Children of eight and over who have outgrown plastic bricks want something they can build with real screws, take apart and build again. Our metal construction sets lack a figure with character. We need a tracked robot, built from a kit and pushed by hand, without battery or motor. It should have a head with a face, and two arms that can be set in many poses and stay there. The right hand should look like a grabber, but need not grip. The robot is played with indoors, on tables and hard floors.

It must join our present sets: holes at 10 mm pitch, M4 screws with 6 mm heads 2 mm high, nuts 7 mm across flats, and the H2 cross driver and spanner that every set contains. Everything a child fits must come off again with those tools or bare hands.

We press and mould small toy parts and buy our fasteners. Our moulds open in one straight line, without moving sides. Our packers fill bags; they can do one simple bench step on a part, no more.

| Need | Target or limit |
|---|---|
| Volume | 50,000 kits a year |
| Works cost, tools spread over three years | €8 a kit at most |
| New tool sets | 40 at most |
| Pieces in the kit | 200 at least |
| Height / length / width, arms forward | 215 / 150 / 165 mm at most |
| Mass | aim 340 g, limit 430 g |
| Load on each open hand, arm level | 20 g |
| Fore-and-aft swing of each shoulder | 55° at least |
| Push to roll it on a table | 1 N at most |
| Tilt without tipping, any direction | 15° |
| Hand force to fit or remove a piece | 40 N at most |
| Safety | EN 71-1, age 8+ |

## Design

**1. How hard can play load it?**
Standing free, the robot limits its own load. At about 3.8 N weight, with its centre of mass some 50 mm inside the front and rear contact lines, a push at the antenna tips (194 mm) overturns it at 3.8 × 50 / 194 ≈ 1 N. I size for that push plus 20 g on each hand. If a child holds the base and pushes, or the robot falls from a table, the load has no such limit; I return to that in the check.

**2. Strip thickness: 0.7 mm steel**
One piece that settles it is the small plate that joins waist to torso.
- The 1 N push acts 116 mm above its lower screws: 116 N mm. The upper body, 2.2 N at about 20 mm offset, adds 44 N mm, and the loads on the hands, 0.4 N at about 63 mm, add 25 N mm.
- Across three holes the plate keeps 30 − 3 × 4.2 = 17.4 mm, so its modulus is 17.4 × 0.7² / 6 = 1.42 mm³ and the stress is 185 / 1.42 ≈ 130 N/mm². DC01 yields at roughly 200.
- At 0.5 mm the stress would be about 255 N/mm², and the plate would bend.
- At 1.0 mm the 0.7 mm steel pieces, about 150 g together, would gain 65 g and take the robot past 430 g.

The two base strips are 0.9 mm. They are 110 mm long and carry the lower axles; the extra thickness doubles their sideways stiffness (0.9³ / 0.7³ = 2.1).

**3. A track run that falls on the grid**
The lower axles are 100 mm apart. A third sits 40 mm forward of the rear one and 30 mm up, so all three use grid holes. Two wheels a side would save two wheels and an axle, but leave a 100 mm free upper run; here the longest is 67 mm.

Each track is one endless TPE band with 58 pads. Separate links would need dozens of small pieces a side. The band is moulded 1 mm inside the wheel rims, so fitting stretches it by 2π × 1 = 6.3 mm on 311 mm, or 2%. That replaces a tensioner. It is moulded in its three-cornered run so that the straights lie flat. The cost is some drag as the moulded corners travel round. A 2 mm rib runs in the wheels' 3 mm grooves and keeps the band on.

**4. Wheels that come off by hand**
A grooved wheel closed on both faces cannot leave a straight-opening mould, so it is two ABS mouldings, cemented on the bench. The 4 mm axles run in the same 4.2 mm holes as the screws. Inside the hub, three fingers snap into a neck rolled in the axle. Each opens by 0.3 mm; treated as a beam 7.9 mm long and 1.55 mm thick, its strain is 3 × 1.55 × 0.3 / (2 × 7.9²) ≈ 1.1%. Its curved section is about 2.1 mm deep, though, which gives nearer 1.5%. Whether ABS takes that repeatedly has to be tested; if not, the barbs must be lower. A nut or collar on each axle end would add a bought part and could work loose as the wheel turns.

**5. Carrying the body on the base**
The waist is a steel channel 40 mm wide. On each side a red ABS side plate, 3.7 mm thick, lies between waist and base strip. Further forward, a 3 mm link and a 0.7 mm brace fill the same 3.7 mm, so the base strip stays straight. Two cross ties hold the strips parallel.

**6. Shoulder position**
The torso is 60 mm wide. An arm's inner screw head stands 10.2 mm inside its centreline. At 40 mm from the middle it would reach 29.8 mm and hit the torso's side at 30; the next grid position, 50 mm, is used.

The shoulder axis is 125 mm high. The wrist is 55.4 mm away, so it can hang down to 70 mm, above the track's top at 65 mm. One hole lower, it would not pass.

**7. Arms that stay where they are put**
Each arm is a pair of cranked strips outside a small U bracket, clamped by a screw and nut on each side.
- **Needed:** 20 g at 70 mm and the 20 g arm at about 40 mm give 14 + 8 = 22 N mm.
- **Available:** 0.2 N m on a screw clamps with about 0.2 / (0.2 × 0.004) = 250 N. At friction 0.15 and 2.6 mm radius that holds about 100 N mm a pivot, and there are two.

Self-locking nuts would resist loosening. They are about 5 mm high, though, and would reach to 1.8 mm from the bracket's middle, where the upright swivel screw has a radius of 2 mm. They also cost more. Thin plain nuts fit.

The elbow is a fixed 45° crank, which brings the hand forward without another joint to slip. Shoulders also swivel on their upright screws; wrists and hands turn too.

**8. Grabber and head**
A jaw plate hangs from a bracket that the right shoulder's swivel nut clamps, so it swivels with that arm. It can be swung aside to load the hand. The head is an open steel frame on two posts 20 mm apart. A sleeve in each post stops the long neck screw from squeezing the bracket shut.

**9. Holding the tool count and cost down**
The kit needs 22 stamping tool sets, 12 moulds and one set for the axle: 35. The €8 limit decides several shapes. The side plate is symmetrical about its middle plane and serves both sides. One shoulder cap serves both by using opposite corner holes. One small plate fills six places.

**Making**
- Steel pieces: DC01, 50 a kit or 2.5 million a year, which justifies progressive dies. Bends are at least 0.7 mm inside radius. Pieces are tumbled to break their edges, then nickel plated; the caps are painted red.
- Rigid plastics: coloured ABS, injection moulded with draft. Pockets beside ribs and bosses avoid thick sections.
- Tracks and lamp stud: moulded TPE. The stud is pulled through its hole by its tail.
- Axles: C10C wire, cut, necked by rolling and plated.
- Bought: 78 M4 screws (51 × 6 mm, 12 × 8, 2 × 10, 11 × 12, 2 × 20), 78 ISO 4035 nuts and 6 washers.
- There are no cables or hoses.

**Assembly and service**
1. Build the waist with its brackets, side plates, braces, base strips and ties.
2. Pass the axles through, snap on the wheels and stretch the tracks over them.
3. Build the head floor upside down. Thread the neck posts, deck and angle brackets on its two long screws.
4. Bolt on the torso, then the chest plate with the link plate, then join the torso to the waist.
5. Add face, ears and antennae.
6. Build each arm, and on the right the jaw, on its shoulder plate and bolt that down with two screws. The same two release the whole arm.

**Check against the brief**

| Target | Verdict |
|---|---|
| Volume | not shown: press, moulding and bench hours for 50,000 kits have to be worked out |
| Cost €8 | not shown; served by shared pieces, plain nuts and stamping, but to be costed before release, with the tools spread over 150,000 kits |
| Tool sets | met: 35 |
| Pieces | met: 252, each wheel counted as one |
| Size | met: 194 / 135 / 148 mm |
| Mass | 340 g aim likely missed: estimate 383 g, inside the limit; to be weighed. For the aim, 43 g must come out, or the buyer be asked to do without it |
| 20 g a hand | left: met by calculation at a level arm's lever, with pivots nipped to 0.2 N m. Right: missed, as under the jaw the arm stops about 23° short of level. Before release the jaw must be carried by the right arm itself, not by the shoulder's bracket, so that it rises with the hand; its clearances and the extra load on the pivots have to be worked out. This change is not yet in the model, which still hangs the jaw from the shoulder's bracket |
| Shoulder swing | met with jaw, wrists and hands as assembled: right 66°, left 92° |
| Push to roll | to be tested; estimate 0.8 N |
| 15° tilt | to be tested; estimate over 20° |
| Hand force | to be tested; estimate 15 N to fit a wheel, 30 N to remove it; none yet for tracks and lamp stud |
| EN 71-1 | to be tested |
| Joins present sets | met: 4.2 mm holes at 10 mm pitch, M4 heads 6 × 2 mm with H2 recess, nuts 7 mm across flats |
| Comes apart again | bolted pieces by driver and spanner, wheels by hand, to be tested; not yet shown for tracks and lamp stud |

Weak spots still open:
- With the base held, thin strip bends for good. At the jaw's foot screw the section is 5.8 × 0.7² / 6 = 0.47 mm³, so about 95 N mm, or 2 N at the tip 41 mm away. The head and arms take hardly more, 2 to 3 N. Thicker or ribbed steel at these places must be worked out before release, and a fall from a table tested.
- The push that rolls the robot is close to the one that tips it, so it should be pushed low down. A track with less drag has to be worked out.
- A pivot worked to and fro while tight loosens its plain nut. It should be eased, posed and nipped up again. As poses must stay, screws with a locking patch have to be tried.
- There is no steering. I accept that, as the brief asks for none.

design.py (build123d, millimetres) builds the pieces and their assembly, and ends with product, the parts list, where each made piece names the folder of its shop programs. Its other words: bodies: what moves as one, the first standing still; joins: how the copies of a body hold; joints: a tree, each at 0 in the pose drawn; stops: copies that meet at the end of a range; couples: gears, screws, belts and cables; rolls: how it runs on the floor; order: each copy with the way it comes from, and how far; show: about six seconds of the product at work; along: threaded on before the wire is fixed; yearly: how many are made in a year; spec: the ratings, loads, sizes and flows of such a product; drives: what moves each axis; tools: tool points with their payload. Part 1 of 2:

FILE: design.py
"""Metal construction tracked robot: an unpowered bolt-together toy on a 10 mm hole grid."""
import math
from typing import NamedTuple

from build123d import *


# ---------------------------------------------------------------- the kit's system
PITCH = 10
HOLE = 4.2
T, BASE_T = 0.7, 0.9  # steel strip; the two long strips that carry the axles are thicker
BEND_R = 0.7
STRIP_W = 10
END = STRIP_W / 2  # last hole to the end of a strip or plate
PLATE_R, SMALL_PLATE_R = 1.5, 0.5  # corners; tumbling breaks their edges
DRAFT, BORE_DRAFT = 1, 0.6
ROOT_R, POCKET_R, EDGE_R = 0.3, 0.4, 0.4  # inside corners and rims of mouldings
STANDING = (Align.CENTER, Align.CENTER, Align.MIN)

# Bought: small pan head screws M4 x 0.7 with the cross recess ISO 4757 H2; thin nuts ISO 4035; washers ISO 7089
THREAD, THREAD_PITCH, TIP_CHAMFER = 4, 0.7, 0.4
HEAD_D, HEAD_H, HEAD_TOP_R, HEAD_FOOT_R = 6, 2, 0.9, 0.3
RECESS_SPAN, RECESS_W, RECESS_CORE, RECESS_DEPTH, RECESS_CONE = 4, 0.9, 1.2, 2, 26.5
SCREW_LENGTHS = (6, 8, 10, 12, 20)
NUT_AF, NUT_H, NUT_CHAMFER = 7, 2, 0.43
WASHER_D, WASHER_BORE, WASHER_H = 9, 4.3, 0.8

# ---------------------------------------------------------------- steel pieces
CRANK, ARM_PITCHES = 45, 3  # the elbow, and the pitches on each side of it
OBTUSE = 45
WAIST_W, WAIST_DEPTH, WAIST_HOLE = 40, 16, 11
TORSO_W, TORSO_DEPTH, TORSO_SLOT = 60, 15.5, (6.5, 10.3)
CHANNEL_H, CHANNEL_R = 49.6, 2
U_W, U_LEG = 15, 13.5
U_HOLE = 7.5  # round, to locate the pivots; their tips pass below that of the screw in the web
SIDE_H, SIDE_HOLE = 32, 6
FACE_HOLE = 7
CROSS_SLOT = (7, 13)
LAMP_REACH, LAMP_HOLE, LAMP_LEG, STUD_HOLE = 20, 5.5, 10, 8
ANGLE_HOLE, ANGLE_SLOT = 7, (7, 11)
TIE_HOLE, TIE_SLOT = 7.5, (7, 15.5)
HANGER_REACH, HANGER_HOLE, HANGER_LEAN = 5.5, 6.5, 4.5  # it hangs forward, in line with the upper arm
OBTUSE_HOLE = 5.5
ANTENNA_FOOT, ANTENNA_HOLE = 8.5, 7
SLOPE_AT, SLOPE_HOLE = 15.5, 7

# Shoulder cap: a three-cornered plate, pressed to a dome; one piece serves both shoulders. About its crown: x toward the tip
CAP_R, CAP_HOLE = 41, 4.6  # the radius is the underside's
CAP_ROW, CAP_SPAN = -13, 10.5  # arcs from the crown to the row of three holes, and between those
CAP_HOLES = [(CAP_ROW, -CAP_SPAN), (CAP_ROW, CAP_SPAN), *[(CAP_ROW + k * PITCH, 0) for k in range(4)]]
CAP_CORNERS = [(-12.6, -9.4, 5.3), (-12.6, 9.4, 5.3), (21, 0, 3.5)]  # in plan: centre and radius

# ---------------------------------------------------------------- plastic pieces
LINK_T, LINK_W, LINK_TIP, LINK_TIP_W, LINK_TIP_R = 3, 12, 4.3, 4, 2
LINK_RIM, LINK_RIB, LINK_POCKET, BOSS_D = 1.3, 1.4, 0.8, 6.8
SPACER_D, SPACER_H = 9.8, 4
SLEEVE_FLANGE_D, SLEEVE_TOP_D, SLEEVE_FLANGE_H, SLEEVE_LAND = 12, 8.4, 3.6, 0.7
SLEEVE_D, SLEEVE_FOOT_D, SLEEVE_TAPER_H = 7.4, 6.4, 5
SLEEVE_PLAY = 0.1  # between the legs of its U bracket, until the neck screw closes them
EYE_D, EYE_H, EYE_STEP_D, EYE_STEP_H, EYE_FLOOR, EYE_EDGE_R = 14.5, 7.5, 13.6, 4.5, 2.5, 1
EYE_CUP_D = 10
# Lamp stud: soft and solid. Its tail is drawn through the hole until the round body springs out behind the bracket.
STUD_HEAD_D, STUD_HEAD_H, STUD_RIM = 9, 3, 1.5
STUD_BODY_D, STUD_NOSE_D, STUD_BODY_L, STUD_TAIL_D, STUD_L = 4.8, 3.8, 5, 2.4, 8.5
STUD_NECK_D, STUD_NECK_L, STUD_CREST_L, STUD_END_R = 4.1, 0.8, 2, 0.6
CHEST_W, CHEST_H, CHEST_R, CHEST_RIM = 49, 48, 4, 1.6

# Side plate, about the rear axle: corners as (x, z, radius), slots as (from, to, width)
PLATE_T, PLATE_WEB, PLATE_RIM, SLOT_RIM = LINK_T + T, 2.1, 2, 1.2
PLATE_OUTLINE = [(5.5, -6.3, 2.5), (17.5, -6.3, 4), (26, 0.3, 20), (44.5, 5, 6), (44.5, 54.5, 5), (35.4, 58, 2.4),
                 (31.5, 44, 40), (23, 30.5, 30), (5.5, 18.5, 11)]
PLATE_SLOTS = [((25, 24.2), (32.3, 31.7), 3.2), ((20.5, 13), (30, 16.3), 4.4), ((22.5, 3.5), (31.5, 6.7), 4.4)]
PLATE_HOLES = [(PITCH, 0), (PITCH, PITCH), *[(4 * PITCH, k * PITCH) for k in (1, 2, 4, 5)]]
AXLE_PASS = 5  # the upper axle clears the plate wherever its screws let it sit, and bears in the waist's flanges alone

# Wheel, along its axle from the inner face
WHEEL_D, HUB_W, GROOVE_W, CAP_W, WHEEL_WALL, WHEEL_CROWN, WHEEL_EDGE = 32, 5, 3, 6, 2, 0.6, 0.4
WHEEL_W = HUB_W + GROOVE_W + CAP_W
SCALLOPS, SCALLOP_D, SCALLOP_DEPTH = 14, 4.6, 0.4
PIN_CIRCLE, PIN_HOLE = 16, 3.5
GROOVE_D, GROOVE_WALL = 25.4, 1.3
PIN_D, PIN_BOSS_D = 3.4, 6  # solvent-cemented into the cap
GRIP_L = 3  # the straight land of a seat
HUB_D, HUB_OUT, HUB_BORE = 7.6, 3.3, 4.1
LEAD_IN = 0.3
AXLE_D, AXLE_L = 4, 82  # each end bottoms in its wheel's cap
# Inside the wheel the boss is slit into three fingers, whose barbs snap into a neck of the axle: on with about 15 N, off with 30 N, as often as wanted.
# The wheels only idle and carry no torque.
COLLET_D, COLLET_TOP, FINGERS, COLLET_SLIT, SLIT_DRAFT = 7.2, 11.3, 3, 1, 3
BARB, BARB_AT, BARB_L, BARB_ON, BARB_OFF = 0.3, 9.9, 0.4, 30, 50  # its height, where its crest begins, its length, its two slopes
NECK_D, NECK_L, NECK_END = 3.3, 1.7, 1.8  # rolled; NECK_END from the axle's end
END_FLOAT = 0.5  # between each wheel's boss and the base strip

# It bends only in the thin webs between its pads, so the moulded corners hold it back less than the axles' drag does.
TRACK_W, TRACK_T, PAD_H, PADS, NOTCH_ROOT, NOTCH_MOUTH = 11, 1.1, 1.5, 58, 1.3, 2.1
PAD_BEVEL_W, PAD_BEVEL_H = 2.5, 0.7  # both ends of each pad slope down
TRACK_BITE = 1  # drawn as moulded, this far into the rims that it presses on: their stretch alone keeps it taut
RIB_W, RIB_H = 2, 1  # notched behind each web; it runs in the wheels' groove
LUG_X, LUG_H, LUG_FLANK = 54, 2.7, 75  # a notched lug on the rib, behind the gate; it passes through the grooves too
LUG_TEETH = [(-2.6, 8.8), (3.1, 2.6), (5.7, 2.6)]  # middle and length

# ---------------------------------------------------------------- where things stand
TRACK_R = WHEEL_D / 2 - TRACK_BITE
AXLE_Z = TRACK_R + TRACK_T + PAD_H
AXLES = {"rear": (0, 0), "front": (10 * PITCH, 0), "upper": (4 * PITCH, 3 * PITCH)}  # x, and height over the lower axles
STRIP_Y = WAIST_W / 2 + PLATE_T  # inner face of a base strip
WHEEL_Y = STRIP_Y + BASE_T + END_FLOAT + HUB_OUT
TRACK_Y = WHEEL_Y + HUB_W + GROOVE_W / 2
TIE_X = (PITCH, 9 * PITCH)
TIE_Z = AXLE_Z - TIE_HOLE
WAIST_X = AXLES["upper"][0] + WAIST_HOLE  # front face
WAIST_Z = AXLE_Z + 4 * PITCH  # middle row
TORSO_X = WAIST_X - SPACER_H  # front face
TORSO_Z = WAIST_Z + 5 * PITCH
DECK_X = TORSO_X - T - ANGLE_HOLE  # middle row: neck and shoulders
DECK_Z = TORSO_Z + 2 * PITCH + ANGLE_SLOT[0]  # underside
STACK_Z = DECK_Z + T + WASHER_H  # each shoulder's stack of plates stands over the deck on two washers
SHOULDER_Y, SHOULDER_Z = 5 * PITCH, STACK_Z + T  # underside of the shoulder plate
HEAD_Z = DECK_Z + T + U_W  # underside of the head's floor strip
HEAD_W = 4 * PITCH + 2 * SIDE_HOLE
EYE_Y, EYE_Z = 1.5 * PITCH, HEAD_Z + T + SIDE_H / 2
BROW_Z = HEAD_Z + SIDE_H  # top of the five-hole link
BRACE_SLOPE, ANTENNA_SPLAY = 46, 83
CHEST_SCREWS = [*[(k * PITCH, 0) for k in (-2, -1, 1, 2)], (-PITCH, -2 * PITCH), (PITCH, -2 * PITCH), (0, 2 * PITCH)]

RIGHT, LEFT = -1, 1
SIDES = {RIGHT: "right", LEFT: "left"}
ARM_TURN = {RIGHT: 5, LEFT: 0}  # about the upright screw of its shoulder
ARM_SWING = {RIGHT: 6, LEFT: 21}  # forward from hanging straight
WRIST_LIFT = 10  # hand above the line of the forearm
HAND_TURN = {RIGHT: -12, LEFT: 0}
JAW_TILT, JAW_TURN = 6, 9  # its outer edge is raised about the knee screw, and it points inward
CAP_TURN, CAP_TILT = 9, 8.2  # the tip points inward, and is raised by the bend of the shoulder plate, on which it rests
WHEEL_TURN = {"rear": 60, "front": 15, "upper": 25}


class Flange(NamedTuple):
    """A leg folded up at y = at. Its length and its holes (x, from, to) count from the outer corner."""
    at: float
    length: float
    holes: list
    angle: float = 90


class Sheet(NamedTuple):
    """A steel piece that lies on z = 0: width along x, from y = span[0] to span[1], free corners rounded."""
    width: float
    span: tuple
    holes: list
    corner: float = END
    flanges: tuple = ()
    t: float = T


def row(count):
    return [(k - (count - 1) / 2) * PITCH for k in range(count)]


def grid(across, along):
    return [(x, y, y) for x in row(across) for y in row(along)]


def strip(count, t=T):
    return Sheet(STRIP_W, (-END, count * PITCH - END), [(0, k * PITCH, k * PITCH) for k in range(count)], t=t)


def plate(across, along, corner=PLATE_R):
    return Sheet(across * PITCH, (-along * PITCH / 2, along * PITCH / 2), grid(across, along), corner)


def u_shape(outside, web_holes, leg, leg_holes, width=STRIP_W, corner=END):
    return Sheet(width, (-outside / 2, outside / 2), web_holes, corner, tuple(Flange(s * outside / 2, leg, leg_holes) for s in (-1, 1)))


def l_shape(foot, leg_holes, angle=90):
    """One hole at the origin, and a leg folded up at y = foot."""
    return Sheet(STRIP_W, (-END, foot), [(0, 0, 0)], END, (Flange(foot, leg_holes[-1][1] + END, [(0, *h) for h in leg_holes], angle),))


def holes_from(first, count=1):
    return [(first + k * PITCH,) * 2 for k in range(count)]


STRIPS = {**{count: strip(count) for count in (2, 3, 4, 5)}, 11: strip(11, BASE_T)}
SMALL_PLATE = plate(2, 3, SMALL_PLATE_R)
DECK = plate(3, 7)
WAIST = u_shape(WAIST_W, grid(5, 3), WAIST_DEPTH, [(x, WAIST_HOLE, WAIST_HOLE) for x in row(5)], CHANNEL_H, CHANNEL_R)
TORSO = u_shape(TORSO_W, grid(5, 5), TORSO_DEPTH, [(x, *TORSO_SLOT) for x in row(5)], CHANNEL_H, CHANNEL_R)
U_BRACKET = u_shape(U_W, grid(1, 1), U_LEG, [(0, U_HOLE, U_HOLE)])
HEAD_SIDE = u_shape(SIDE_H, grid(1, 3), SIDE_HOLE + END, [(0, SIDE_HOLE, SIDE_HOLE)])
FACE_BRACKET = u_shape(HEAD_W - 2 * T, grid(1, 4), FACE_HOLE + END, [(0, FACE_HOLE, FACE_HOLE)])
CROSS_BRACKET = u_shape(WAIST_W, grid(1, 3), CROSS_SLOT[1] + END, [(0, *CROSS_SLOT)])
LAMP_BRACKET = Sheet(STRIP_W, (-LAMP_REACH / 2, LAMP_REACH / 2), grid(1, 1), END,
                     (Flange(-LAMP_REACH / 2, LAMP_LEG, [(0, LAMP_HOLE, LAMP_HOLE)]), Flange(LAMP_REACH / 2, STUD_HOLE + END, [(0, STUD_HOLE, STUD_HOLE)])))
ANGLE_BRACKET = l_shape(ANGLE_HOLE, [ANGLE_SLOT])
TIE_BRACKET = l_shape(TIE_HOLE, [TIE_SLOT])
JAW_HANGER = l_shape(HANGER_REACH, holes_from(HANGER_HOLE, 3), 90 - HANGER_LEAN)
OBTUSE_BRACKET = l_shape(OBTUSE_HOLE, holes_from(OBTUSE_HOLE, 2), OBTUSE)
ANTENNA = l_shape(ANTENNA_FOOT, holes_from(ANTENNA_HOLE, 2), OBTUSE)
SHOULDER_PLATE = Sheet(2 * PITCH, (-1.5 * PITCH, SLOPE_AT), grid(2, 3), PLATE_R,
                       (Flange(SLOPE_AT, SLOPE_HOLE + PITCH + END, [(x, *h) for x in row(2) for h in holes_from(SLOPE_HOLE, 2)], OBTUSE),))


def polar(length, degrees):
    return Vector(length * math.cos(math.radians(degrees)), length * math.sin(math.radians(degrees)))


def taper(height, degrees=DRAFT):
    return height * math.tan(math.radians(degrees))


def setback(flange):
    """From the outer corner of a bend to where its radius ends."""
    return (BEND_R + T) * math.tan(math.radians(flange.angle / 2))


def perforated(width, y0, y1, corner, free_ends, holes):
    """A flat run of steel with its holes and slots; the corners at its free ends are rounded."""
    low, high = (y if y in free_ends else y + out * 2 * corner for y, out in ((y0, -1), (y1, 1)))
    with BuildSketch(mode=Mode.PRIVATE) as run:
        with Locations((0, (low + high) / 2)):
            if corner < width / 2:
                RectangleRounded(width, high - low, corner)
            else:
                SlotOverall(high - low, width, rotation=90)
        with Locations((0, (y0 + y1) / 2)):
            Rectangle(2 * width, y1 - y0, mode=Mode.INTERSECT)
        for x, start, stop in holes:
            with Locations((x, (start + stop) / 2)):
                if stop > start:
                    SlotCenterToCenter(stop - start, HOLE, rotation=90, mode=Mode.SUBTRACT)
                else:
                    Circle(HOLE / 2, mode=Mode.SUBTRACT)
    return run.sketch


def stamped(sheet):
    """The base of a steel piece, then each bend and its leg."""
    bent = {f.at: f for f in sheet.flanges}
    y0, y1 = (y - math.copysign(setback(bent[y]), y) if y in bent else y for y in sheet.span)
    base = perforated(sheet.width, y0, y1, sheet.corner, [y for y in sheet.span if y not in bent], sheet.holes)
    with BuildPart() as part:
        extrude(base, sheet.t, dir=(0, 0, 1))
        for flange in sheet.flanges:
            side = math.copysign(1, flange.at)
            root = flange.at - side * setback(flange)
            with BuildSketch(Plane.XZ.offset(-root)):
                Rectangle(sheet.width, T, align=(Align.CENTER, Align.MIN))
            revolve(axis=Axis((0, root, T + BEND_R), (side, 0, 0)), revolution_arc=flange.angle)
            lean = polar(1, flange.angle)
            face = Plane((0, flange.at, 0), x_dir=(side, 0, 0), z_dir=(0, -side * lean.Y, lean.X))
            leg = perforated(sheet.width, setback(flange), flange.length, sheet.corner, [flange.length], flange.holes)
            extrude(face * leg, T, dir=face.z_dir)
    return part.part


def make_strip_2():
    return stamped(STRIPS[2])


def make_strip_3():
    return stamped(STRIPS[3])


def make_strip_4():
    return stamped(STRIPS[4])


def make_strip_5():
    return stamped(STRIPS[5])


def make_strip_11():
    return stamped(STRIPS[11])


def make_small_plate():
    return stamped(SMALL_PLATE)


def make_deck():
    return stamped(DECK)


def make_waist_channel():
    return stamped(WAIST)


def make_torso_channel():
    return stamped(TORSO)


def make_u_bracket():
    return stamped(U_BRACKET)


def make_head_side():
    return stamped(HEAD_SIDE)


def make_face_bracket():
    return stamped(FACE_BRACKET)


def make_cross_bracket():
    return stamped(CROSS_BRACKET)


def make_lamp_bracket():
    return stamped(LAMP_BRACKET)


def make_angle_bracket():
    return stamped(ANGLE_BRACKET)


def make_tie_bracket():
    return stamped(TIE_BRACKET)


def make_jaw_hanger():
    return stamped(JAW_HANGER)


def make_obtuse_bracket():
    return stamped(OBTUSE_BRACKET)


def make_antenna():
    return stamped(ANTENNA)


def make_shoulder_plate():
    return stamped(SHOULDER_PLATE)


def cranked_holes(pitches):
    """From the upper end down -y to the elbow at the origin, then on toward +x."""
    return [Vector(0, k * PITCH) for k in range(pitches, 0, -1)] + [polar(k * PITCH, CRANK - 90) for k in range(pitches + 1)]


ARM_HOLES = cranked_holes(ARM_PITCHES)


def make_arm_strip():
    with BuildPart() as part:
        with BuildSketch():
            with BuildLine():
                Polyline(ARM_HOLES[0], (0, 0), ARM_HOLES[-1])
                offset(amount=STRIP_W / 2, kind=Kind.INTERSECTION)
            make_face()
            fillet(vertices().sort_by_distance((0, 0, 0))[:2], PLATE_R)
            with Locations(*ARM_HOLES):
                Circle(HOLE / 2, mode=Mode.SUBTRACT)
        extrude(amount=T)
    return part.part


def dome(reach):
    """A round shell of the cap's curve, with the crown of its underside at the origin."""
    with BuildPart(mode=Mode.PRIVATE) as shell:
        with BuildSketch(Plane.XZ):
            with BuildLine():
                under, over = (CenterArc((0, -CAP_R), r, 90, -math.degrees(math.asin(reach / CAP_R))) for r in (CAP_R, CAP_R + T))
                Line(under @ 0, over @ 0)
                Line(under @ 1, over @ 1)
            make_face()
        revolve()
    return shell.part


def on_cap(along, across):
    """The place on the cap's underside that lies these arcs from its crown, with z square to the surface."""
    return Pos(0, 0, -CAP_R) * Rot(0, math.degrees(along / CAP_R), 0) * Rot(-math.degrees(across / CAP_R), 0, 0) * Pos(0, 0, CAP_R)


def cap_outline():
    """The three round corners in plan, and the straight edges that touch them."""
    touches = []
    for (x0, y0, r0), (x1, y1, r1) in zip(CAP_CORNERS, CAP_CORNERS[1:] + CAP_CORNERS[:1]):
        out = polar(1, math.degrees(math.atan2(y1 - y0, x1 - x0) + math.acos((r0 - r1) / math.hypot(x1 - x0, y1 - y0))))
        touches.append((Vector(x0, y0) + out * r0, Vector(x1, y1) + out * r1))
    with BuildSketch(mode=Mode.PRIVATE) as outline:
        with BuildLine():
            for (start, end), (following, _) in zip(touches, touches[1:] + touches[:1]):
                Line(start, end)
                TangentArc(end, following, tangent=end - start)
        make_face()
    return outline.sketch


def make_shoulder_cap():
    shell, outline = dome(CAP_CORNERS[-1][0] + END), cap_outline()
    with BuildPart() as part:
        add(shell)
        extrude(outline, CAP_R, both=True, mode=Mode.INTERSECT)
        with Locations(*[on_cap(*hole) for hole in CAP_HOLES]):
            Cylinder(CAP_HOLE / 2, 4 * T, mode=Mode.SUBTRACT)
    return part.part


def pocket_cutter(pockets, floor):
    """Pockets from the height floor upward, with rounded corners and a radius at their root."""
    with BuildSketch(mode=Mode.PRIVATE) as rounded:
        add(pockets)
        offset(amount=-POCKET_R)
        offset(amount=POCKET_R)
    with BuildPart(mode=Mode.PRIVATE) as cutter:
        extrude(Pos(0, 0, floor) * rounded.sketch, LINK_T, dir=(0, 0, 1))
        fillet(edges().group_by(Axis.Z)[0], ROOT_R)
    return cutter.part


def ribbed(outline, holes, ribs, rim):
    """A flat-backed moulding: a rim, a boss at each hole and ribs stand round shallow pockets."""
    with BuildSketch(mode=Mode.PRIVATE) as pockets:
        add(outline)
        offset(amount=-rim, kind=Kind.INTERSECTION)
        with Locations(*holes):
            Circle(BOSS_D / 2, mode=Mode.SUBTRACT)
        for start, stop in ribs:
            SlotArc(Edge.make_line(start, stop), LINK_RIB, mode=Mode.SUBTRACT)
    cutter = pocket_cutter(pockets.sketch, LINK_T - LINK_POCKET)
    with BuildPart() as part:
        extrude(outline, LINK_T, dir=(0, 0, 1))
        draft(faces().sort_by(Axis.Z)[1:-1], Plane.XY, DRAFT)
        fillet(faces().sort_by(Axis.Z)[-1].edges(), EDGE_R)
        add(cutter, mode=Mode.SUBTRACT)
        with Locations(*holes):
            Cone(HOLE / 2 + taper(LINK_T), HOLE / 2, LINK_T, align=STANDING, mode=Mode.SUBTRACT)
    return part.part


def link(holes):
    """A plastic link along its holes, straight or cranked at the origin, with pointed ends."""
    arms = [holes[0].normalized(), holes[-1].normalized()]
    corners = []
    for hole, arm, other in zip((holes[0], holes[-1]), arms, arms[::-1]):
        across = Vector(-arm.Y, arm.X)
        tip = [hole + arm * LINK_TIP + across * s * LINK_TIP_W / 2 for s in (-1, 1)]
        corners += [hole - arm - across * LINK_W / 2, *tip, hole - arm + across * LINK_W / 2]
        if (arm + other).length > 0.01:
            bisector = (arm + other).normalized()
            corners.append(bisector * (LINK_W / 2 / bisector.dot(across)))
    with BuildSketch(mode=Mode.PRIVATE) as outline:
        Polygon(*corners, align=None)
        fillet(vertices(), LINK_TIP_R)
    ribs = list(zip(holes, holes[1:]))
    for before, hole, after in zip(holes, holes[1:], holes[2:]):
        across = (after - before).normalized().rotate(Axis.Z, 90) * LINK_W / 2
        ribs.append((hole - across, hole + across))
    return ribbed(outline.sketch, holes, ribs, LINK_RIM)


def make_link_3():
    return link([Vector(0, y) for y in row(3)])


def make_link_5():
    return link([Vector(0, y) for y in row(5)])


def make_elbow_guard():
    return link(cranked_holes(1))


def make_chest_plate():
    with BuildSketch() as outline:
        RectangleRounded(CHEST_W, CHEST_H, CHEST_R)
    ribs = [((-CHEST_W / 2 + CHEST_RIM, 0), (CHEST_W / 2 - CHEST_RIM, 0)), ((0, 0), CHEST_SCREWS[-1]),
            *[((x, 0), (x, y)) for x, y in CHEST_SCREWS if y < 0]]
    return ribbed(outline.sketch, CHEST_SCREWS, ribs, CHEST_RIM)


def make_side_plate():
    with BuildSketch() as outline:
        Polygon(*[c[:2] for c in PLATE_OUTLINE], align=None)
        for x, y, radius in PLATE_OUTLINE:
            fillet(vertices().sort_by_distance((x, y, 0))[0], radius)
    with BuildSketch() as pockets:
        add(outline.sketch)
        offset(amount=-PLATE_RIM)
        with Locations(*PLATE_HOLES):
            Circle(BOSS_D / 2, mode=Mode.SUBTRACT)
        with Locations(AXLES["upper"]):
            Circle(AXLE_PASS / 2 + SLOT_RIM, mode=Mode.SUBTRACT)
        for start, stop, width in PLATE_SLOTS:
            SlotArc(Edge.make_line(start, stop), width + 2 * SLOT_RIM, mode=Mode.SUBTRACT)
    cutter = pocket_cutter(pockets.sketch, PLATE_WEB / 2)
    with BuildPart() as part:
        extrude(outline.sketch, PLATE_T / 2, dir=(0, 0, 1))
        draft(faces().sort_by(Axis.Z)[1:-1], Plane.XY, DRAFT)
        fillet(faces().sort_by(Axis.Z)[-1].edges(), 2 * EDGE_R)
        add(cutter, mode=Mode.SUBTRACT)
        with BuildSketch():
            with Locations(*PLATE_HOLES):
                Circle(HOLE / 2)
            with Locations(AXLES["upper"]):
                Circle(AXLE_PASS / 2)
            for start, stop, width in PLATE_SLOTS:
                SlotArc(Edge.make_line(start, stop), width)
        extrude(amount=PLATE_T / 2, taper=-DRAFT, mode=Mode.SUBTRACT)
        mirror(about=Plane.XY)
    return part.part


def make_spacer():
    with BuildPart() as part:
        with BuildSketch(Plane.XZ):
            Polygon((HOLE / 2 + taper(SPACER_H), 0), (SPACER_D / 2, 0), (SPACER_D / 2 - taper(SPACER_H), SPACER_H), (HOLE / 2, SPACER_H), align=None)
        revolve()
    return part.part


SLEEVE_H = U_W - 2 * T - SLEEVE_PLAY


def make_neck_sleeve():
    shoulder = SLEEVE_H - SLEEVE_FLANGE_H
    with BuildPart() as part:
        with BuildSketch(Plane.XZ):
            with BuildLine():
                Polyline((SLEEVE_TOP_D / 2, SLEEVE_H), (HOLE / 2 + taper(SLEEVE_FLANGE_H), SLEEVE_H), (HOLE / 2, shoulder),
                         (HOLE / 2 + taper(shoulder, BORE_DRAFT), 0), (SLEEVE_FOOT_D / 2 - LEAD_IN, 0), (SLEEVE_FOOT_D / 2, LEAD_IN),
                         (SLEEVE_D / 2 - taper(shoulder - SLEEVE_TAPER_H), SLEEVE_TAPER_H), (SLEEVE_D / 2, shoulder), (SLEEVE_FLANGE_D / 2, shoulder),
                         (SLEEVE_FLANGE_D / 2, shoulder + SLEEVE_LAND))
                RadiusArc((SLEEVE_FLANGE_D / 2, shoulder + SLEEVE_LAND), (SLEEVE_TOP_D / 2, SLEEVE_H), -SLEEVE_FLANGE_D / 2)
            make_face()
        revolve()
    return part.part


def make_eye():
    with BuildPart() as part:
        with BuildSketch(Plane.XZ):
            Polygon((HOLE / 2, 0), (EYE_D / 2 - taper(EYE_STEP_H), 0), (EYE_D / 2, EYE_STEP_H), (EYE_STEP_D / 2, EYE_STEP_H),
                    (EYE_STEP_D / 2 - taper(EYE_H - EYE_STEP_H), EYE_H), (EYE_CUP_D / 2 + taper(EYE_H - EYE_FLOOR), EYE_H),
                    (EYE_CUP_D / 2, EYE_FLOOR), (HOLE / 2 + taper(EYE_FLOOR), EYE_FLOOR), align=None)
            fillet([v for v in vertices() if v.X > EYE_CUP_D / 2 + 1 and abs(v.Y - EYE_STEP_H) > 1], EYE_EDGE_R)
            fillet(vertices().sort_by_distance((EYE_CUP_D / 2, EYE_FLOOR))[0], 2 * ROOT_R)
        revolve()
    return part.part


def make_lamp_stud():
    """A domed head, a neck for the bracket, a solid round body that tapers to pass the hole, and a tail to pull it by."""
    neck, body, nose, tail = STUD_NECK_D / 2, STUD_BODY_D / 2, STUD_NOSE_D / 2, STUD_TAIL_D / 2
    with BuildPart() as part:
        with BuildSketch(Plane.XZ):
            with BuildLine():
                Polyline((0, STUD_HEAD_H), (0, -STUD_L), (tail - taper(STUD_L - STUD_BODY_L), -STUD_L), (tail, -STUD_BODY_L), (nose, -STUD_BODY_L),
                         (body, -STUD_NECK_L - STUD_CREST_L), (body, -STUD_NECK_L), (neck, -STUD_NECK_L), (neck, 0),
                         (STUD_HEAD_D / 2, 0), (STUD_HEAD_D / 2 - taper(STUD_RIM), STUD_RIM))
                TangentArc((0, STUD_HEAD_H), (STUD_HEAD_D / 2 - taper(STUD_RIM), STUD_RIM), tangent=(1, 0))
            make_face()
            fillet([vertices().sort_by_distance(corner)[0] for corner in ((tail, -STUD_L), (nose, -STUD_BODY_L))], STUD_END_R)
        revolve()
    return part.part


def scallops(z, outward):
    """Shallow bites round the rim of the wheel face at z, which looks outward (1) or inward (-1)."""
    with BuildPart(mode=Mode.PRIVATE) as bites:
        with Locations(Plane((0, 0, z - outward * SCALLOP_DEPTH), z_dir=(0, 0, outward))):
            with PolarLocations(WHEEL_D / 2, SCALLOPS):
                Cone(SCALLOP_D / 2 - SCALLOP_DEPTH, SCALLOP_D / 2 + 1, SCALLOP_DEPTH + 1, align=STANDING)
    return bites.part


def hub_bore():
    """Radius and height along the wheel's bore, from its mouth to the crest of the barbs."""
    bore, crest = HUB_BORE / 2, AXLE_D / 2 - BARB
    ramp = BARB_AT - taper(bore - crest, 90 - BARB_ON)
    mouth = bore + taper(HUB_OUT + ramp, BORE_DRAFT)
    return [(mouth + LEAD_IN, -HUB_OUT), (mouth, LEAD_IN - HUB_OUT), (bore, ramp), (crest, BARB_AT), (crest, BARB_AT + BARB_L)]


def collet_slits():
    """The slits between the fingers, from the axis outward; they open toward the fingers' tips."""
    with BuildPart(mode=Mode.PRIVATE) as slits:
        with BuildSketch(*[Plane.YZ.rotated((0, 0, k * 360 / FINGERS)) for k in range(FINGERS)]):
            with Locations((0, WHEEL_WALL)):
                Trapezoid(COLLET_SLIT + 2 * taper(COLLET_TOP, SLIT_DRAFT), COLLET_TOP, 90 + SLIT_DRAFT, align=(Align.CENTER, Align.MIN))
            fillet(vertices().group_by(Axis.Y)[0], ROOT_R)
        extrude(amount=COLLET_D / 2 + 2 * ROOT_R)
    return slits.part


def make_wheel_hub():
    """The inner half of a wheel: face, rim, the floor of the groove, the axle boss with its three fingers, and two pins."""
    r, wall, floor, boss, bore = WHEEL_D / 2, WHEEL_WALL, GROOVE_D / 2, HUB_D / 2, HUB_BORE / 2
    top, finger = WHEEL_W - WHEEL_WALL - 1, COLLET_TOP - WHEEL_WALL
    behind = BARB_AT + BARB_L + taper(bore - AXLE_D / 2 + BARB, 90 - BARB_OFF)
    bites, slits = scallops(0, -1), collet_slits()
    with BuildPart() as part:
        with BuildSketch(Plane.XZ):
            Polygon((bore + taper(COLLET_TOP - behind), COLLET_TOP), (bore, behind), *hub_bore()[::-1], (boss - taper(HUB_OUT), -HUB_OUT), (boss, 0),
                    (r - taper(HUB_W) - WHEEL_EDGE, 0), (r - taper(HUB_W), WHEEL_EDGE), (r, HUB_W),
                    (r - wall + taper(HUB_W), HUB_W), (r - wall, wall),
                    (floor, wall), (floor - taper(top - wall), top), (floor - GROOVE_WALL, top), (floor - GROOVE_WALL - taper(top - wall), wall),
                    (COLLET_D / 2, wall), (COLLET_D / 2 - taper(finger), COLLET_TOP), align=None)
            fillet([v for v in vertices() if abs(v.Y - wall) < 0.01], ROOT_R)
        revolve()
        add(slits, mode=Mode.SUBTRACT)
        with Locations((0, 0, wall)), PolarLocations(PIN_CIRCLE / 2, 2):
            Cylinder(PIN_D / 2, GRIP_L, align=STANDING)
        chamfer(edges(Select.LAST).filter_by(GeomType.CIRCLE).group_by(Axis.Z)[-1], LEAD_IN)
        add(bites, mode=Mode.SUBTRACT)
    return part.part


def make_wheel_cap():
    """The outer half: a crowned cup with two bosses that take the hub's pins."""
    r, wall, mouth = WHEEL_D / 2, WHEEL_WALL, HUB_W + GROOVE_W
    edge = r - taper(CAP_W)
    bites = scallops(WHEEL_W, 1)
    with BuildPart() as part:
        with BuildSketch(Plane.XZ):
            with BuildLine():
                Polyline((edge - WHEEL_EDGE, WHEEL_W), (edge, WHEEL_W - WHEEL_EDGE), (r, mouth), (r - wall + taper(CAP_W), mouth), (r - wall, WHEEL_W - wall))
                TangentArc((0, WHEEL_W + WHEEL_CROWN - wall), (r - wall, WHEEL_W - wall), tangent=(1, 0))
                Line((0, WHEEL_W + WHEEL_CROWN - wall), (0, WHEEL_W + WHEEL_CROWN))
                TangentArc((0, WHEEL_W + WHEEL_CROWN), (edge - WHEEL_EDGE, WHEEL_W), tangent=(1, 0))
            make_face()
            fillet(vertices().sort_by_distance((r - wall, WHEEL_W - wall))[0], 2 * ROOT_R)
        revolve()
        rise, depth = WHEEL_W - wall / 2 - wall, WHEEL_W + WHEEL_CROWN - wall - GRIP_L
        with Locations((0, 0, wall)), PolarLocations(PIN_CIRCLE / 2, 2):
            Cone(PIN_BOSS_D / 2 - taper(rise), PIN_BOSS_D / 2, rise, align=STANDING)
            Cylinder(PIN_HOLE / 2, GRIP_L, align=STANDING, mode=Mode.SUBTRACT)
            with Locations((0, 0, GRIP_L)):
                Cone(PIN_HOLE / 2, PIN_HOLE / 2 + taper(depth, BORE_DRAFT), depth, align=STANDING, mode=Mode.SUBTRACT)
        add(bites, mode=Mode.SUBTRACT)
    return part.part


def track_loop(height):
    """The area inside the track, to this height over its inner face."""
    with BuildSketch(mode=Mode.PRIVATE) as loop:
        Polygon(*AXLES.values(), align=None)
        offset(amount=TRACK_R + height)
    return loop.sketch


def make_track():
    """An endless band: bevelled pads outside, the notched guide rib and its lug inside."""
    inner, roots, outer, rib = (track_loop(h) for h in (0, TRACK_T, TRACK_T + PAD_H, -RIB_H))
    path = roots.face().outer_wire()
    gate = path.param_at_point((LUG_X, -TRACK_R - TRACK_T, 0))
    steps = [(gate + (k + 0.5) / PADS) % 1 for k in range(PADS)]
    webs = [Pos(path @ t) * Rot(0, 0, path.tangent_angle_at(t)) for t in steps]
    root, mouth = NOTCH_ROOT / 2, NOTCH_MOUTH / 2
    with BuildPart() as part:
        extrude(outer, TRACK_W / 2, dir=(0, 0, 1))
        side = faces().sort_by(Axis.Z)[-1]
        chamfer(side.edges(), PAD_BEVEL_H, PAD_BEVEL_W, reference=side)
        with BuildSketch():
            with Locations(*webs):
                Polygon((root, 0), (-root, 0), (-mouth, -PAD_H - 0.1), (mouth, -PAD_H - 0.1), align=None)
            add(inner)
        extrude(amount=TRACK_W, both=True, mode=Mode.SUBTRACT)
        with BuildSketch():
            add(inner)
            add(rib, mode=Mode.SUBTRACT)
            with Locations(*webs):
                Rectangle(NOTCH_ROOT, 2 * (TRACK_T + 2 * RIB_H), mode=Mode.SUBTRACT)
            for middle, length in LUG_TEETH:
                with Locations((LUG_X + middle, -TRACK_R)):
                    Trapezoid(length, LUG_H, LUG_FLANK, align=(Align.CENTER, Align.MIN))
        extrude(amount=RIB_W / 2)
        mirror(about=Plane.XY)
    return part.part


def make_axle():
    with BuildPart() as part:
        Cylinder(AXLE_D / 2, AXLE_L)
        chamfer(edges().filter_by(GeomType.CIRCLE), LEAD_IN)
        with BuildSketch(Plane.XZ):
            with Locations(*[(NECK_D / 2, s * (AXLE_L / 2 - NECK_END - NECK_L / 2)) for s in (-1, 1)]):
                Rectangle(AXLE_D, NECK_L, align=(Align.MIN, Align.CENTER))
        revolve(mode=Mode.SUBTRACT)
    return part.part


def recess_outline():
    """The cross of the driver's recess."""
    arm = [(RECESS_CORE, -RECESS_W / 2), (HEAD_D / 2, -RECESS_W / 2), (HEAD_D / 2, RECESS_W / 2), (RECESS_CORE, RECESS_W / 2)]
    return [(x * c - y * s, x * s + y * c) for c, s in ((1, 0), (0, 1), (-1, 0), (0, -1)) for x, y in arm]


def screw(length):
    r = THREAD / 2
    with BuildPart() as recess:
        with BuildSketch(Plane.XY.offset(HEAD_H)):
            Polygon(*recess_outline(), align=None)
        extrude(amount=-RECESS_DEPTH)
        with Locations((0, 0, HEAD_H - RECESS_DEPTH)):
            Cone(RECESS_SPAN / 2 - taper(RECESS_DEPTH, RECESS_CONE), RECESS_SPAN / 2, RECESS_DEPTH, align=STANDING, mode=Mode.INTERSECT)
    with BuildPart() as part:
        with BuildSketch(Plane.XZ):
            Polygon((0, -length), (r - TIP_CHAMFER, -length), (r, TIP_CHAMFER - length), (r, 0), (HEAD_D / 2, 0), (HEAD_D / 2, HEAD_H), (0, HEAD_H), align=None)
            foot, top = vertices().group_by(Axis.X)[-1].sort_by(Axis.Y)
            fillet(top, HEAD_TOP_R)
            fillet(vertices().sort_by_distance(foot)[0], HEAD_FOOT_R)
        revolve()
        add(recess.part, mode=Mode.SUBTRACT)
    return part.part


def make_screw_6():
    return screw(6)


def make_screw_8():
    return screw(8)


def make_screw_10():
    return screw(10)


def make_screw_12():
    return screw(12)


def make_screw_20():
    return screw(20)


def make_nut():
    corner = NUT_AF / math.sqrt(3)
    with BuildPart() as part:
        with BuildSketch(Plane.XZ):
            Polygon((THREAD / 2, 0), (NUT_AF / 2 - 0.1, 0), (corner + 0.1, NUT_CHAMFER), (corner + 0.1, NUT_H - NUT_CHAMFER),
                    (NUT_AF / 2 - 0.1, NUT_H), (THREAD / 2, NUT_H), align=None)
        revolve()
        with BuildSketch():
            RegularPolygon(corner, 6)
        extrude(amount=NUT_H, mode=Mode.INTERSECT)
    return part.part


def make_washer():
    with BuildPart() as part:
        with BuildSketch():
            Circle(WASHER_D / 2)
            Circle(WASHER_BORE / 2, mode=Mode.SUBTRACT)
        extrude(amount=WASHER_H)
    return part.part


# ---------------------------------------------------------------- places
X, Y, Z = Vector(1, 0, 0), Vector(0, 1, 0), Vector(0, 0, 1)


def place(origin, up, along=None):
    """A piece with its own z along up and its own y along the other direction."""
    along = along or (Y if abs(up.Y) < 0.5 else Z)
    return Location(Plane(origin, x_dir=along.cross(up), z_dir=up))


def way(frame, direction):
    """A direction of a frame, in the robot's axes."""
    return (frame * Pos(direction)).position - frame.position


BRACE_FOOT = Vector(TIE_X[1], 0, AXLE_Z)
BRACE_KNEE = BRACE_FOOT + polar(3 * PITCH, 180 - BRACE_SLOPE).rotate(Axis.X, 90)  # where the brace meets the grey link
LINK_RISE = WAIST_Z - PITCH - BRACE_KNEE.Z
BRACE_TOP = BRACE_KNEE + Vector(-math.sqrt(PITCH ** 2 - LINK_RISE ** 2), 0, LINK_RISE)  # in the cross bracket's slot
SHOULDER = {s: Pos(DECK_X, s * SHOULDER_Y, SHOULDER_Z - SPACER_H) * Rot(0, 0, ARM_TURN[s]) for s in SIDES}  # top of the shoulder's U bracket
ARM = {s: SHOULDER[s] * Pos(0, 0, -U_HOLE) * Rot(0, -ARM_SWING[s], 0) for s in SIDES}
ELBOW = {s: ARM[s] * Pos(0, 0, -ARM_PITCHES * PITCH) for s in SIDES}
WRIST = {s: ELBOW[s] * Pos(ARM_HOLES[-1].X, 0, ARM_HOLES[-1].Y) * Rot(0, 90 - CRANK - WRIST_LIFT, 0) for s in SIDES}
HAND = {s: WRIST[s] * Pos(0, 0, U_HOLE) * Rot(0, 0, HAND_TURN[s]) for s in SIDES}
HANGER = SHOULDER[RIGHT] * Pos(0, 0, -T)  # its tab lies between the legs of the U bracket, under the same nut: it swivels with the arm
JAW_KNEE = HANGER * Pos(HANGER_REACH, 0, 0) * Rot(0, -HANGER_LEAN, 0) * Pos(0, 0, -HANGER_HOLE - 2 * PITCH) * Rot(-JAW_TILT, 0, 0)
JAW_FOOT = JAW_KNEE * Pos(ANGLE_HOLE - 2 * T, 0, T - ANGLE_SLOT[0])  # top of the angle bracket's foot, which passes under the hanger's end
JAW = JAW_FOOT * Rot(0, 0, JAW_TURN)
JAW_SLOPE = JAW * Pos(OBTUSE_HOLE, 0, 0) * Rot(0, -OBTUSE, 0) * Pos(OBTUSE_HOLE, 0, 0)  # between the two obtuse brackets, at their lower screw
JAW_TOP = JAW_SLOPE * Pos(PITCH + OBTUSE_HOLE, 0, 0) * Rot(0, OBTUSE, 0) * Pos(OBTUSE_HOLE, 0, 0)  # under the jaw plate's screw
WHEELS = [Pos(x, s * WHEEL_Y, AXLE_Z + z) * Rot(0, WHEEL_TURN[name], 0) * place((0, 0, 0), s * Y, X) for name, (x, z) in AXLES.items() for s in SIDES]
SPACERS = {
    "waist": [place((WAIST_X - T, y, WAIST_Z + 2 * PITCH), -X, Y + Z) for y in (-PITCH, PITCH)],
    "chest": [place((TORSO_X, y, TORSO_Z + z), X, Y + Z) for y, z in CHEST_SCREWS],
    "arm": [SHOULDER[s] for s in SIDES],
    "cap": [Pos(DECK_X - PITCH, s * SHOULDER_Y, SHOULDER_Z + T) for s in SIDES],
}
WASHERS = [*[place((AXLES["upper"][0], s * STRIP_Y, AXLE_Z + AXLES["upper"][1]), s * Y) for s in SIDES],
           *[Pos(DECK_X + k * PITCH, s * 3 * PITCH, DECK_Z + T) for s in SIDES for k in (-1, 1)]]

# Each cap lies on the rear rim of its spacer and on the shoulder plate's bend; the screw draws it down between the two, and its spring keeps the nut tight.
CAP_APEX = polar(CAP_R, 90 - CAP_TILT)  # from the screw to the dome's axis, and from the dome's centre up to the hole
CAP_CENTRE = -math.sqrt(CAP_R ** 2 - (CAP_APEX.X + SPACER_D / 2 - taper(SPACER_H)) ** 2)  # over the top of the spacer
CAP_GRIP = CAP_CENTRE + math.sqrt((CAP_R + T) ** 2 - (CAP_APEX.X - HEAD_D / 2 + HEAD_FOOT_R) ** 2)  # from there to the screw's head
CAPS = [spot * Pos(0, 0, SPACER_H + CAP_CENTRE + CAP_APEX.Y) * Rot(0, 0, -s * CAP_TURN) * Rot(0, -CAP_TILT, 0) * on_cap(CAP_ROW, -s * CAP_SPAN).inverse()
        for spot, s in zip(SPACERS["cap"], SIDES)]


class Bolt(NamedTuple):
    """A screw whose head bears at seat, and its nut a grip further down. door: the way that a nut in a narrow place comes from.
    dodge: the way, from the screw's tip, that a nut comes past what stands in line with the screw."""
    joint: str
    seat: Location
    grip: float
    length: int = 6
    body: str = "frame"
    door: Vector = None
    dodge: Vector = None


BOLTS = [
    # waist and base
    *[Bolt("cross", place((WAIST_X + T, y, WAIST_Z - PITCH), X), 2 * T) for y in (-PITCH, PITCH)],
    Bolt("lamp", place((WAIST_X - T, 0, WAIST_Z), -X), 2 * T, door=Y),
    *[Bolt("side", place((WAIST_X - WAIST_HOLE, s * STRIP_Y, WAIST_Z + k * PITCH), s * Y), PLATE_T + T, 8, door=-X) for s in SIDES for k in (1, 0, -2)],
    *[Bolt("link", place(BRACE_TOP + s * Y * (WAIST_W / 2 + LINK_T), s * Y), LINK_T + T, door=X) for s in SIDES],
    *[Bolt("knee", place(BRACE_KNEE + s * Y * STRIP_Y, s * Y), LINK_T + T, door=X) for s in SIDES],
    *[Bolt("base", place((x, s * (STRIP_Y + BASE_T + T), AXLE_Z), s * Y), inner + BASE_T + T, length, door=door)
      for x, inner, length, door in zip(TIE_X, (PLATE_T, T), (8, 6), (-X, X)) for s in SIDES],
    *[Bolt("tie", place((x, s * PITCH, TIE_Z + 2 * T), Z), 2 * T) for x in TIE_X for s in SIDES],
    # torso
    *[Bolt("angle", place((TORSO_X, s * PITCH, TORSO_Z + 2 * PITCH), X), 2 * T, door=-Z) for s in SIDES],
    *[Bolt("chest", place((TORSO_X + SPACER_H + LINK_T, y, TORSO_Z + z), X), LINK_T + SPACER_H + (2 * T if z < 0 else T), 12) for y, z in CHEST_SCREWS],
    *[Bolt("waist", place((WAIST_X, s * PITCH, WAIST_Z + 2 * PITCH), X), SPACER_H + 2 * T, 12) for s in SIDES],
    *[Bolt("deck", place((DECK_X + k * PITCH, s * 3 * PITCH, SHOULDER_Z), Z), 2 * T + WASHER_H) for s in SIDES for k in (-1, 1)],
    *[Bolt(f"{n} shoulder", place((DECK_X + k * PITCH, s * 4 * PITCH, SHOULDER_Z + T), Z), 2 * T, dodge=Vector(k * 10, -s * 5, -30))
      for s, n in SIDES.items() for k in (-1, 1)],
    *[Bolt(f"{n} cap", spot * Pos(0, 0, SPACER_H + CAP_GRIP), CAP_GRIP + SPACER_H + T, 12) for spot, n in zip(SPACERS["cap"], SIDES.values())],
    # head
    *[Bolt("head floor", place((DECK_X, s * 2 * PITCH, HEAD_Z), -Z), 2 * T, door=-X) for s in SIDES],
    Bolt("chin", place((DECK_X, 0, HEAD_Z + 2 * T), Z), 2 * T),
    Bolt("mouth", place((DECK_X + PITCH, 0, HEAD_Z + 3 * T), Z), 2 * T),
    *[Bolt("neck", place((DECK_X, s * PITCH, HEAD_Z + T), Z), U_W + 3 * T, 20) for s in SIDES],
    *[Bolt("eye", place((DECK_X + FACE_HOLE + EYE_FLOOR, s * EYE_Y, EYE_Z), X), EYE_FLOOR + T, 8) for s in SIDES],
    *[Bolt("ear", place((DECK_X, s * (HEAD_W / 2 + LINK_T), EYE_Z), s * Y), LINK_T + 2 * T, 8, door=-X) for s in SIDES],
    Bolt("brow", place((DECK_X, 0, BROW_Z), Z), LINK_T + T),
    Bolt("antenna", place((DECK_X + PITCH, 0, BROW_Z - LINK_T), Z), 3 * T),
    *[Bolt("head top", place((DECK_X, s * 2 * PITCH, BROW_Z + T), Z), LINK_T + T, door=-X) for s in SIDES],
    # arms
    *[Bolt(f"{n} hanger", SHOULDER[s] * Pos(0, 0, SPACER_H + T), SPACER_H + (3 * T if s == RIGHT else 2 * T), 10) for s, n in SIDES.items()],
    *[Bolt(f"{n} pivot", SHOULDER[s] * place((0, k * (U_W / 2 + T), -U_HOLE), k * Y, X), 2 * T, 6, f"{n} bracket", way(SHOULDER[s], -X))
      for s, n in SIDES.items() for k in (s, -s)],
    *[Bolt(f"{n} wrist", WRIST[s] * place((0, k * (U_W / 2 + T), 0), k * Y, X), 2 * T, 6, f"{n} wrist", way(WRIST[s], -Z)) for s, n in SIDES.items() for k in (s, -s)],
    *[Bolt(f"{n} hand", WRIST[s] * Pos(0, 0, U_HOLE + T), 2 * T, 6, f"{n} wrist") for s, n in SIDES.items()],
    *[Bolt(f"{n} finger", HAND[s] * Pos(PITCH, y, LINK_T + T), LINK_T + T, 6, f"{n} hand") for s, n in SIDES.items() for y in (-PITCH, PITCH)],
    Bolt("guard", ELBOW[LEFT] * place((0, U_W / 2 + T + LINK_T, 0), Y), LINK_T + T, 6, "left arm"),
    # jaw: the raised plate over the right hand, which rises close under it. It is posed like the hands and, like them, grips nothing
    Bolt("jaw knee", JAW_KNEE * place((0, 0, 0), X), 2 * T, 6, "right bracket"),
    Bolt("jaw foot", JAW_FOOT * Pos(0, 0, T), 2 * T, 6, "right bracket"),
    Bolt("jaw low", JAW_SLOPE * Pos(0, 0, T), 2 * T, 6, "jaw"),
    Bolt("jaw high", JAW_SLOPE * Pos(PITCH, 0, T), 2 * T, 6, "jaw"),
    Bolt("jaw plate", JAW_TOP * Pos(0, 0, T), 2 * T, 6, "jaw"),
]


def screws_of(length):
    return [b.seat for b in BOLTS if b.length == length]

if __name__ == "__main__":
    strip_2, strip_3, strip_4, strip_11 = make_strip_2(), make_strip_3(), make_strip_4(), make_strip_11()
    small_plate, arm_strip, u_bracket, head_side = make_small_plate(), make_arm_strip(), make_u_bracket(), make_head_side()
    angle_bracket, tie_bracket, obtuse_bracket = make_angle_bracket(), make_tie_bracket(), make_obtuse_bracket()
    antenna, shoulder_plate, side_plate, link_3 = make_antenna(), make_shoulder_plate(), make_side_plate(), make_link_3()
    spacer, neck_sleeve, eye, track, axle = make_spacer(), make_neck_sleeve(), make_eye(), make_track(), make_axle()
    wheel_hub, wheel_cap, nut, washer = make_wheel_hub(), make_wheel_cap(), make_nut(), make_washer()
    shoulder_cap = make_shoulder_cap()
    screw_6, screw_8, screw_10, screw_12, screw_20 = make_screw_6(), make_screw_8(), make_screw_10(), make_screw_12(), make_screw_20()
    brace_way, link_way = (BRACE_KNEE - BRACE_FOOT).normalized(), (BRACE_TOP - BRACE_KNEE).normalized()

    assembly = Compound(children=[
        place((WAIST_X, 0, WAIST_Z), -X) * make_waist_channel(),  # Waist channel-1
        place((WAIST_X, 0, WAIST_Z - PITCH), X) * make_cross_bracket(),  # Cross bracket-1
        place((WAIST_X + LAMP_REACH / 2, 0, WAIST_Z + LAMP_HOLE), -Z, X) * make_lamp_bracket(),  # Lamp bracket-1
        place((WAIST_X + LAMP_REACH, 0, WAIST_Z + LAMP_HOLE - STUD_HOLE), X) * make_lamp_stud(),  # Lamp stud-1
        *[place((0, s * (WAIST_W + PLATE_T) / 2, AXLE_Z), -Y) * side_plate for s in SIDES],  # Side plate
        *[place(BRACE_TOP + s * Y * WAIST_W / 2, s * Y, link_way) * link_3 for s in SIDES],  # Brace link
        *[place(BRACE_FOOT + s * Y * (STRIP_Y - T), s * Y, brace_way) * strip_4 for s in SIDES],  # Brace strip
        *[place((0, s * STRIP_Y, AXLE_Z), s * Y, X) * strip_11 for s in SIDES],  # Base strip
        *[place((x, s * (STRIP_Y + BASE_T + T), AXLE_Z), -s * Y, -Z) * tie_bracket for x in TIE_X for s in SIDES],  # Tie bracket
        *[place((x, -PITCH, TIE_Z + T), Z) * strip_3 for x in TIE_X],  # Three-hole strip
        *[place((x, 0, AXLE_Z + z), Y) * axle for x, z in AXLES.values()],  # Axle
        *[spot * washer for spot in WASHERS],  # Washer
        *[spot * wheel_hub for spot in WHEELS],  # Wheel hub
        *[spot * wheel_cap for spot in WHEELS],  # Wheel cap
        *[place((0, s * TRACK_Y, AXLE_Z), -Y) * track for s in SIDES],  # Track

        place((TORSO_X, 0, TORSO_Z), -X) * make_torso_channel(),  # Torso channel-1
        place((TORSO_X - T, 0, (WAIST_Z + TORSO_Z) / 2), -X) * small_plate,  # Small plate-1
        place((TORSO_X + SPACER_H, 0, TORSO_Z), X, Z) * make_chest_plate(),  # Chest plate-1
        *[spot * spacer for spots in SPACERS.values() for spot in spots],  # Spacer
        *[place((DECK_X, s * PITCH, DECK_Z), -Z, X) * angle_bracket for s in SIDES],  # Angle bracket
        Pos(DECK_X, 0, DECK_Z) * make_deck(),  # Deck-1
        *[place((DECK_X, s * 3.5 * PITCH, STACK_Z), Z, X) * small_plate for s in SIDES],  # Small plate
        *[place((DECK_X, s * (SHOULDER_Y - PITCH / 2), SHOULDER_Z + T), -Z, X) * shoulder_plate for s in SIDES],  # Shoulder plate
        *[spot * shoulder_cap for spot in CAPS],  # Shoulder cap

        *[place((DECK_X + U_HOLE, s * PITCH, HEAD_Z - U_W / 2), -X, Z) * u_bracket for s in SIDES],  # U bracket
        *[Pos(DECK_X, s * PITCH, DECK_Z + 2 * T) * neck_sleeve for s in SIDES],  # Neck sleeve
        Pos(DECK_X, -2 * PITCH, HEAD_Z) * make_strip_5(),  # Five-hole strip-1
        place((DECK_X, 0, HEAD_Z + T), Z, X) * strip_2,  # Two-hole strip-1
        Pos(DECK_X + PITCH, -PITCH, HEAD_Z + 2 * T) * strip_3,  # Three-hole strip-3
        *[place((DECK_X, s * HEAD_W / 2, EYE_Z), -s * Y) * head_side for s in SIDES],  # Head side
        place((DECK_X + FACE_HOLE, 0, EYE_Z), -X) * make_face_bracket(),  # Face bracket-1
        *[place((DECK_X + FACE_HOLE, s * EYE_Y, EYE_Z), X) * eye for s in SIDES],  # Eye
        *[place((DECK_X, s * HEAD_W / 2, EYE_Z), s * Y) * link_3 for s in SIDES],  # Ear
        place((DECK_X, 0, BROW_Z), -Z) * make_link_5(),  # Brow link-1
        place((DECK_X, 0, BROW_Z - LINK_T - T), Z, X) * strip_2,  # Two-hole strip-2
        *[place((DECK_X + PITCH, 0, BROW_Z - LINK_T - k * T), Z, polar(1, s * ANTENNA_SPLAY)) * antenna for s, k in ((RIGHT, 3), (LEFT, 2))],  # Antenna

        *[SHOULDER[s] * place((0, 0, 0), -Z) * u_bracket for s in SIDES],  # U bracket
        *[ELBOW[s] * place((0, k * (U_W + T) / 2 + T / 2, 0), -Y) * arm_strip for s in SIDES for k in (s, -s)],  # Arm strip
        ELBOW[LEFT] * place((0, U_W / 2 + T, 0), Y, polar(1, CRANK - 90).rotate(Axis.X, 90)) * make_elbow_guard(),  # Elbow guard-1
        *[WRIST[s] * place((0, 0, U_HOLE), -Z) * u_bracket for s in SIDES],  # U bracket
        *[HAND[s] * Pos(PITCH / 2, 0, 0) * small_plate for s in SIDES],  # Small plate
        *[HAND[s] * Pos(PITCH, 0, T) * link_3 for s in SIDES],  # Hand link
        HANGER * place((0, 0, 0), -Z, X) * make_jaw_hanger(),  # Jaw hanger-1
        JAW_FOOT * place((0, 0, -T), Z, -X) * angle_bracket,  # Angle bracket-3
        JAW * place((0, 0, 0), Z, X) * obtuse_bracket,  # Obtuse bracket-1
        JAW_TOP * place((0, 0, 0), -Z, -X) * obtuse_bracket,  # Obtuse bracket-2
        JAW_TOP * Pos(PITCH / 2, 0, 0) * small_plate,  # Small plate-6

        *[seat * screw_6 for seat in screws_of(6)],  # Screw M4x6
        *[seat * screw_8 for seat in screws_of(8)],  # Screw M4x8
        *[seat * screw_10 for seat in screws_of(10)],  # Screw M4x10
        *[seat * screw_12 for seat in screws_of(12)],  # Screw M4x12
        *[seat * screw_20 for seat in screws_of(20)],  # Screw M4x20
        *[b.seat * Pos(0, 0, -b.grip - NUT_H) * nut for b in BOLTS],  # Nut
    ])

# ---------------------------------------------------------------- product
STEEL = {"Base strip": "strip_11", "Five-hole strip": "strip_5", "Brace strip": "strip_4", "Three-hole strip": "strip_3", "Two-hole strip": "strip_2",
         **{name: name.lower().replace(" ", "_") for name in (
             "Arm strip", "Small plate", "Deck", "Waist channel", "Torso channel", "Shoulder plate", "U bracket", "Head side", "Face bracket",
             "Cross bracket", "Lamp bracket", "Angle bracket", "Tie bracket", "Jaw hanger", "Obtuse bracket", "Antenna")}}
RED, YELLOW, GREY, GREEN, LIME = "#c8141c", "#f2b90f", "#63666a", "#2fc84a", "#8cdc32"
ABS = {"Side plate": ("side_plate", RED), "Ear": ("link_3", RED), "Hand link": ("link_3", YELLOW), "Brace link": ("link_3", GREY),
       "Brow link": ("link_5", GREY), "Elbow guard": ("elbow_guard", YELLOW), "Chest plate": ("chest_plate", YELLOW),
       "Spacer": ("spacer", GREEN), "Neck sleeve": ("neck_sleeve", RED), "Eye": ("eye", RED),
       "Wheel hub": ("wheel_hub", LIME), "Wheel cap": ("wheel_cap", LIME)}

# How far each hand-set joint goes before pieces meet, and the two that meet at each end.
# Like every joint of the kit, each is clamped by screws and plain nuts, one pair or two: eased with the kit's spanner to be posed, then nipped up.
# Caps, ears, antennae and the jaw's knee are done up tight, once, on their single screws.
RANGES = {
    "right swivel": [(-50.6, "U bracket-3", "Screw M4x12-10"), (29.7, "Small plate-4", "Chest plate-1")],
    "right shoulder": [(-27, "Small plate-4", "Track-1"), (38.9, "Arm strip-2", "Obtuse bracket-2")],
    "right wrist": [(-190.7, "Screw M4x6-43", "Arm strip-2"), (8.4, "Small plate-4", "Arm strip-1")],
    "right hand": [(-64, "Nut-69", "Arm strip-1"), (88, "Nut-70", "Arm strip-2")],
    "jaw": [(-106, "Obtuse bracket-1", "Arm strip-1"), (36.7, "Small plate-6", "Chest plate-1")],
    "left swivel": [(-44.1, "Arm strip-4", "Chest plate-1"), (45.6, "U bracket-4", "Screw M4x12-11")],
    "left shoulder": [(-43.6, "Nut-71", "Track-2"), (48.5, "Arm strip-4", "Shoulder plate-2")],
    "left wrist": [(-192, "Nut-71", "Arm strip-4"), (12.8, "Small plate-5", "Arm strip-3")],
    "left hand": [(-76, "Nut-71", "Arm strip-4"), (76, "Nut-72", "Arm strip-3")],
}
# The right hand folds under when it is lifted off the track
FIRST = {"right wrist": {"right shoulder": 10}}


def copies(piece, *numbers):
    return [f"{piece}-{n}" for n in numbers]


def screw_name(bolt):
    return f"Screw M4x{bolt.length}-{[b for b in BOLTS if b.length == bolt.length].index(bolt) + 1}"


def nut_name(bolt):
    return f"Nut-{BOLTS.index(bolt) + 1}"


def fasteners(body):
    return [name(b) for b in BOLTS if b.body == body for name in (screw_name, nut_name)]


def put(names, direction=None, travel=30):
    step = {"put": [names] if isinstance(names, str) else names}
    return step if direction is None else {**step, "from": [round(v, 5) for v in direction], "travel": travel}


def screws(joint):
    return [put(screw_name(b), way(b.seat, Z), b.length + 2) for b in BOLTS if b.joint == joint]


def nuts(joint):
    steps = []
    for b in (b for b in BOLTS if b.joint == joint):
        down, run = way(b.seat, -Z), b.length - b.grip + 1
        if b.dodge:
            steps.append({**put(nut_name(b)), "path": [down * run, b.dodge]})
        else:
            steps.append(put(nut_name(b), b.door, 15) if b.door else put(nut_name(b), down, run))
    return steps


def bolted(joint):
    """Screw, then nut; a nut in a narrow place is held there first."""
    narrow = any(b.door for b in BOLTS if b.joint == joint)
    return [step for screw, nut in zip(screws(joint), nuts(joint)) for step in ((nut, screw) if narrow else (screw, nut))]


def pair(piece, first=1, travel=30):
    """The right copy from the right, the left one from the left."""
    return [put(f"{piece}-{first + k}", s * Y, travel) for k, s in enumerate(SIDES)]


def hinge(name, on, moves, frame, axis, holds_by):
    return {"name": name, "type": "hinge", "on": on, "moves": moves, "at": frame.position, "axis": way(frame, axis),
            "range": [end[0] for end in RANGES[name]], "holds_by": holds_by, **({"after": FIRST[name]} if name in FIRST else {})}


bodies = {"frame": ["Waist channel-1"],
          **{f"{name} axle": [f"Axle-{k + 1}", *copies("Wheel hub", 2 * k + 1, 2 * k + 2), *copies("Wheel cap", 2 * k + 1, 2 * k + 2)] for k, name in enumerate(AXLES)},
          "jaw": [*copies("Obtuse bracket", 1, 2), "Small plate-6", *fasteners("jaw")]}
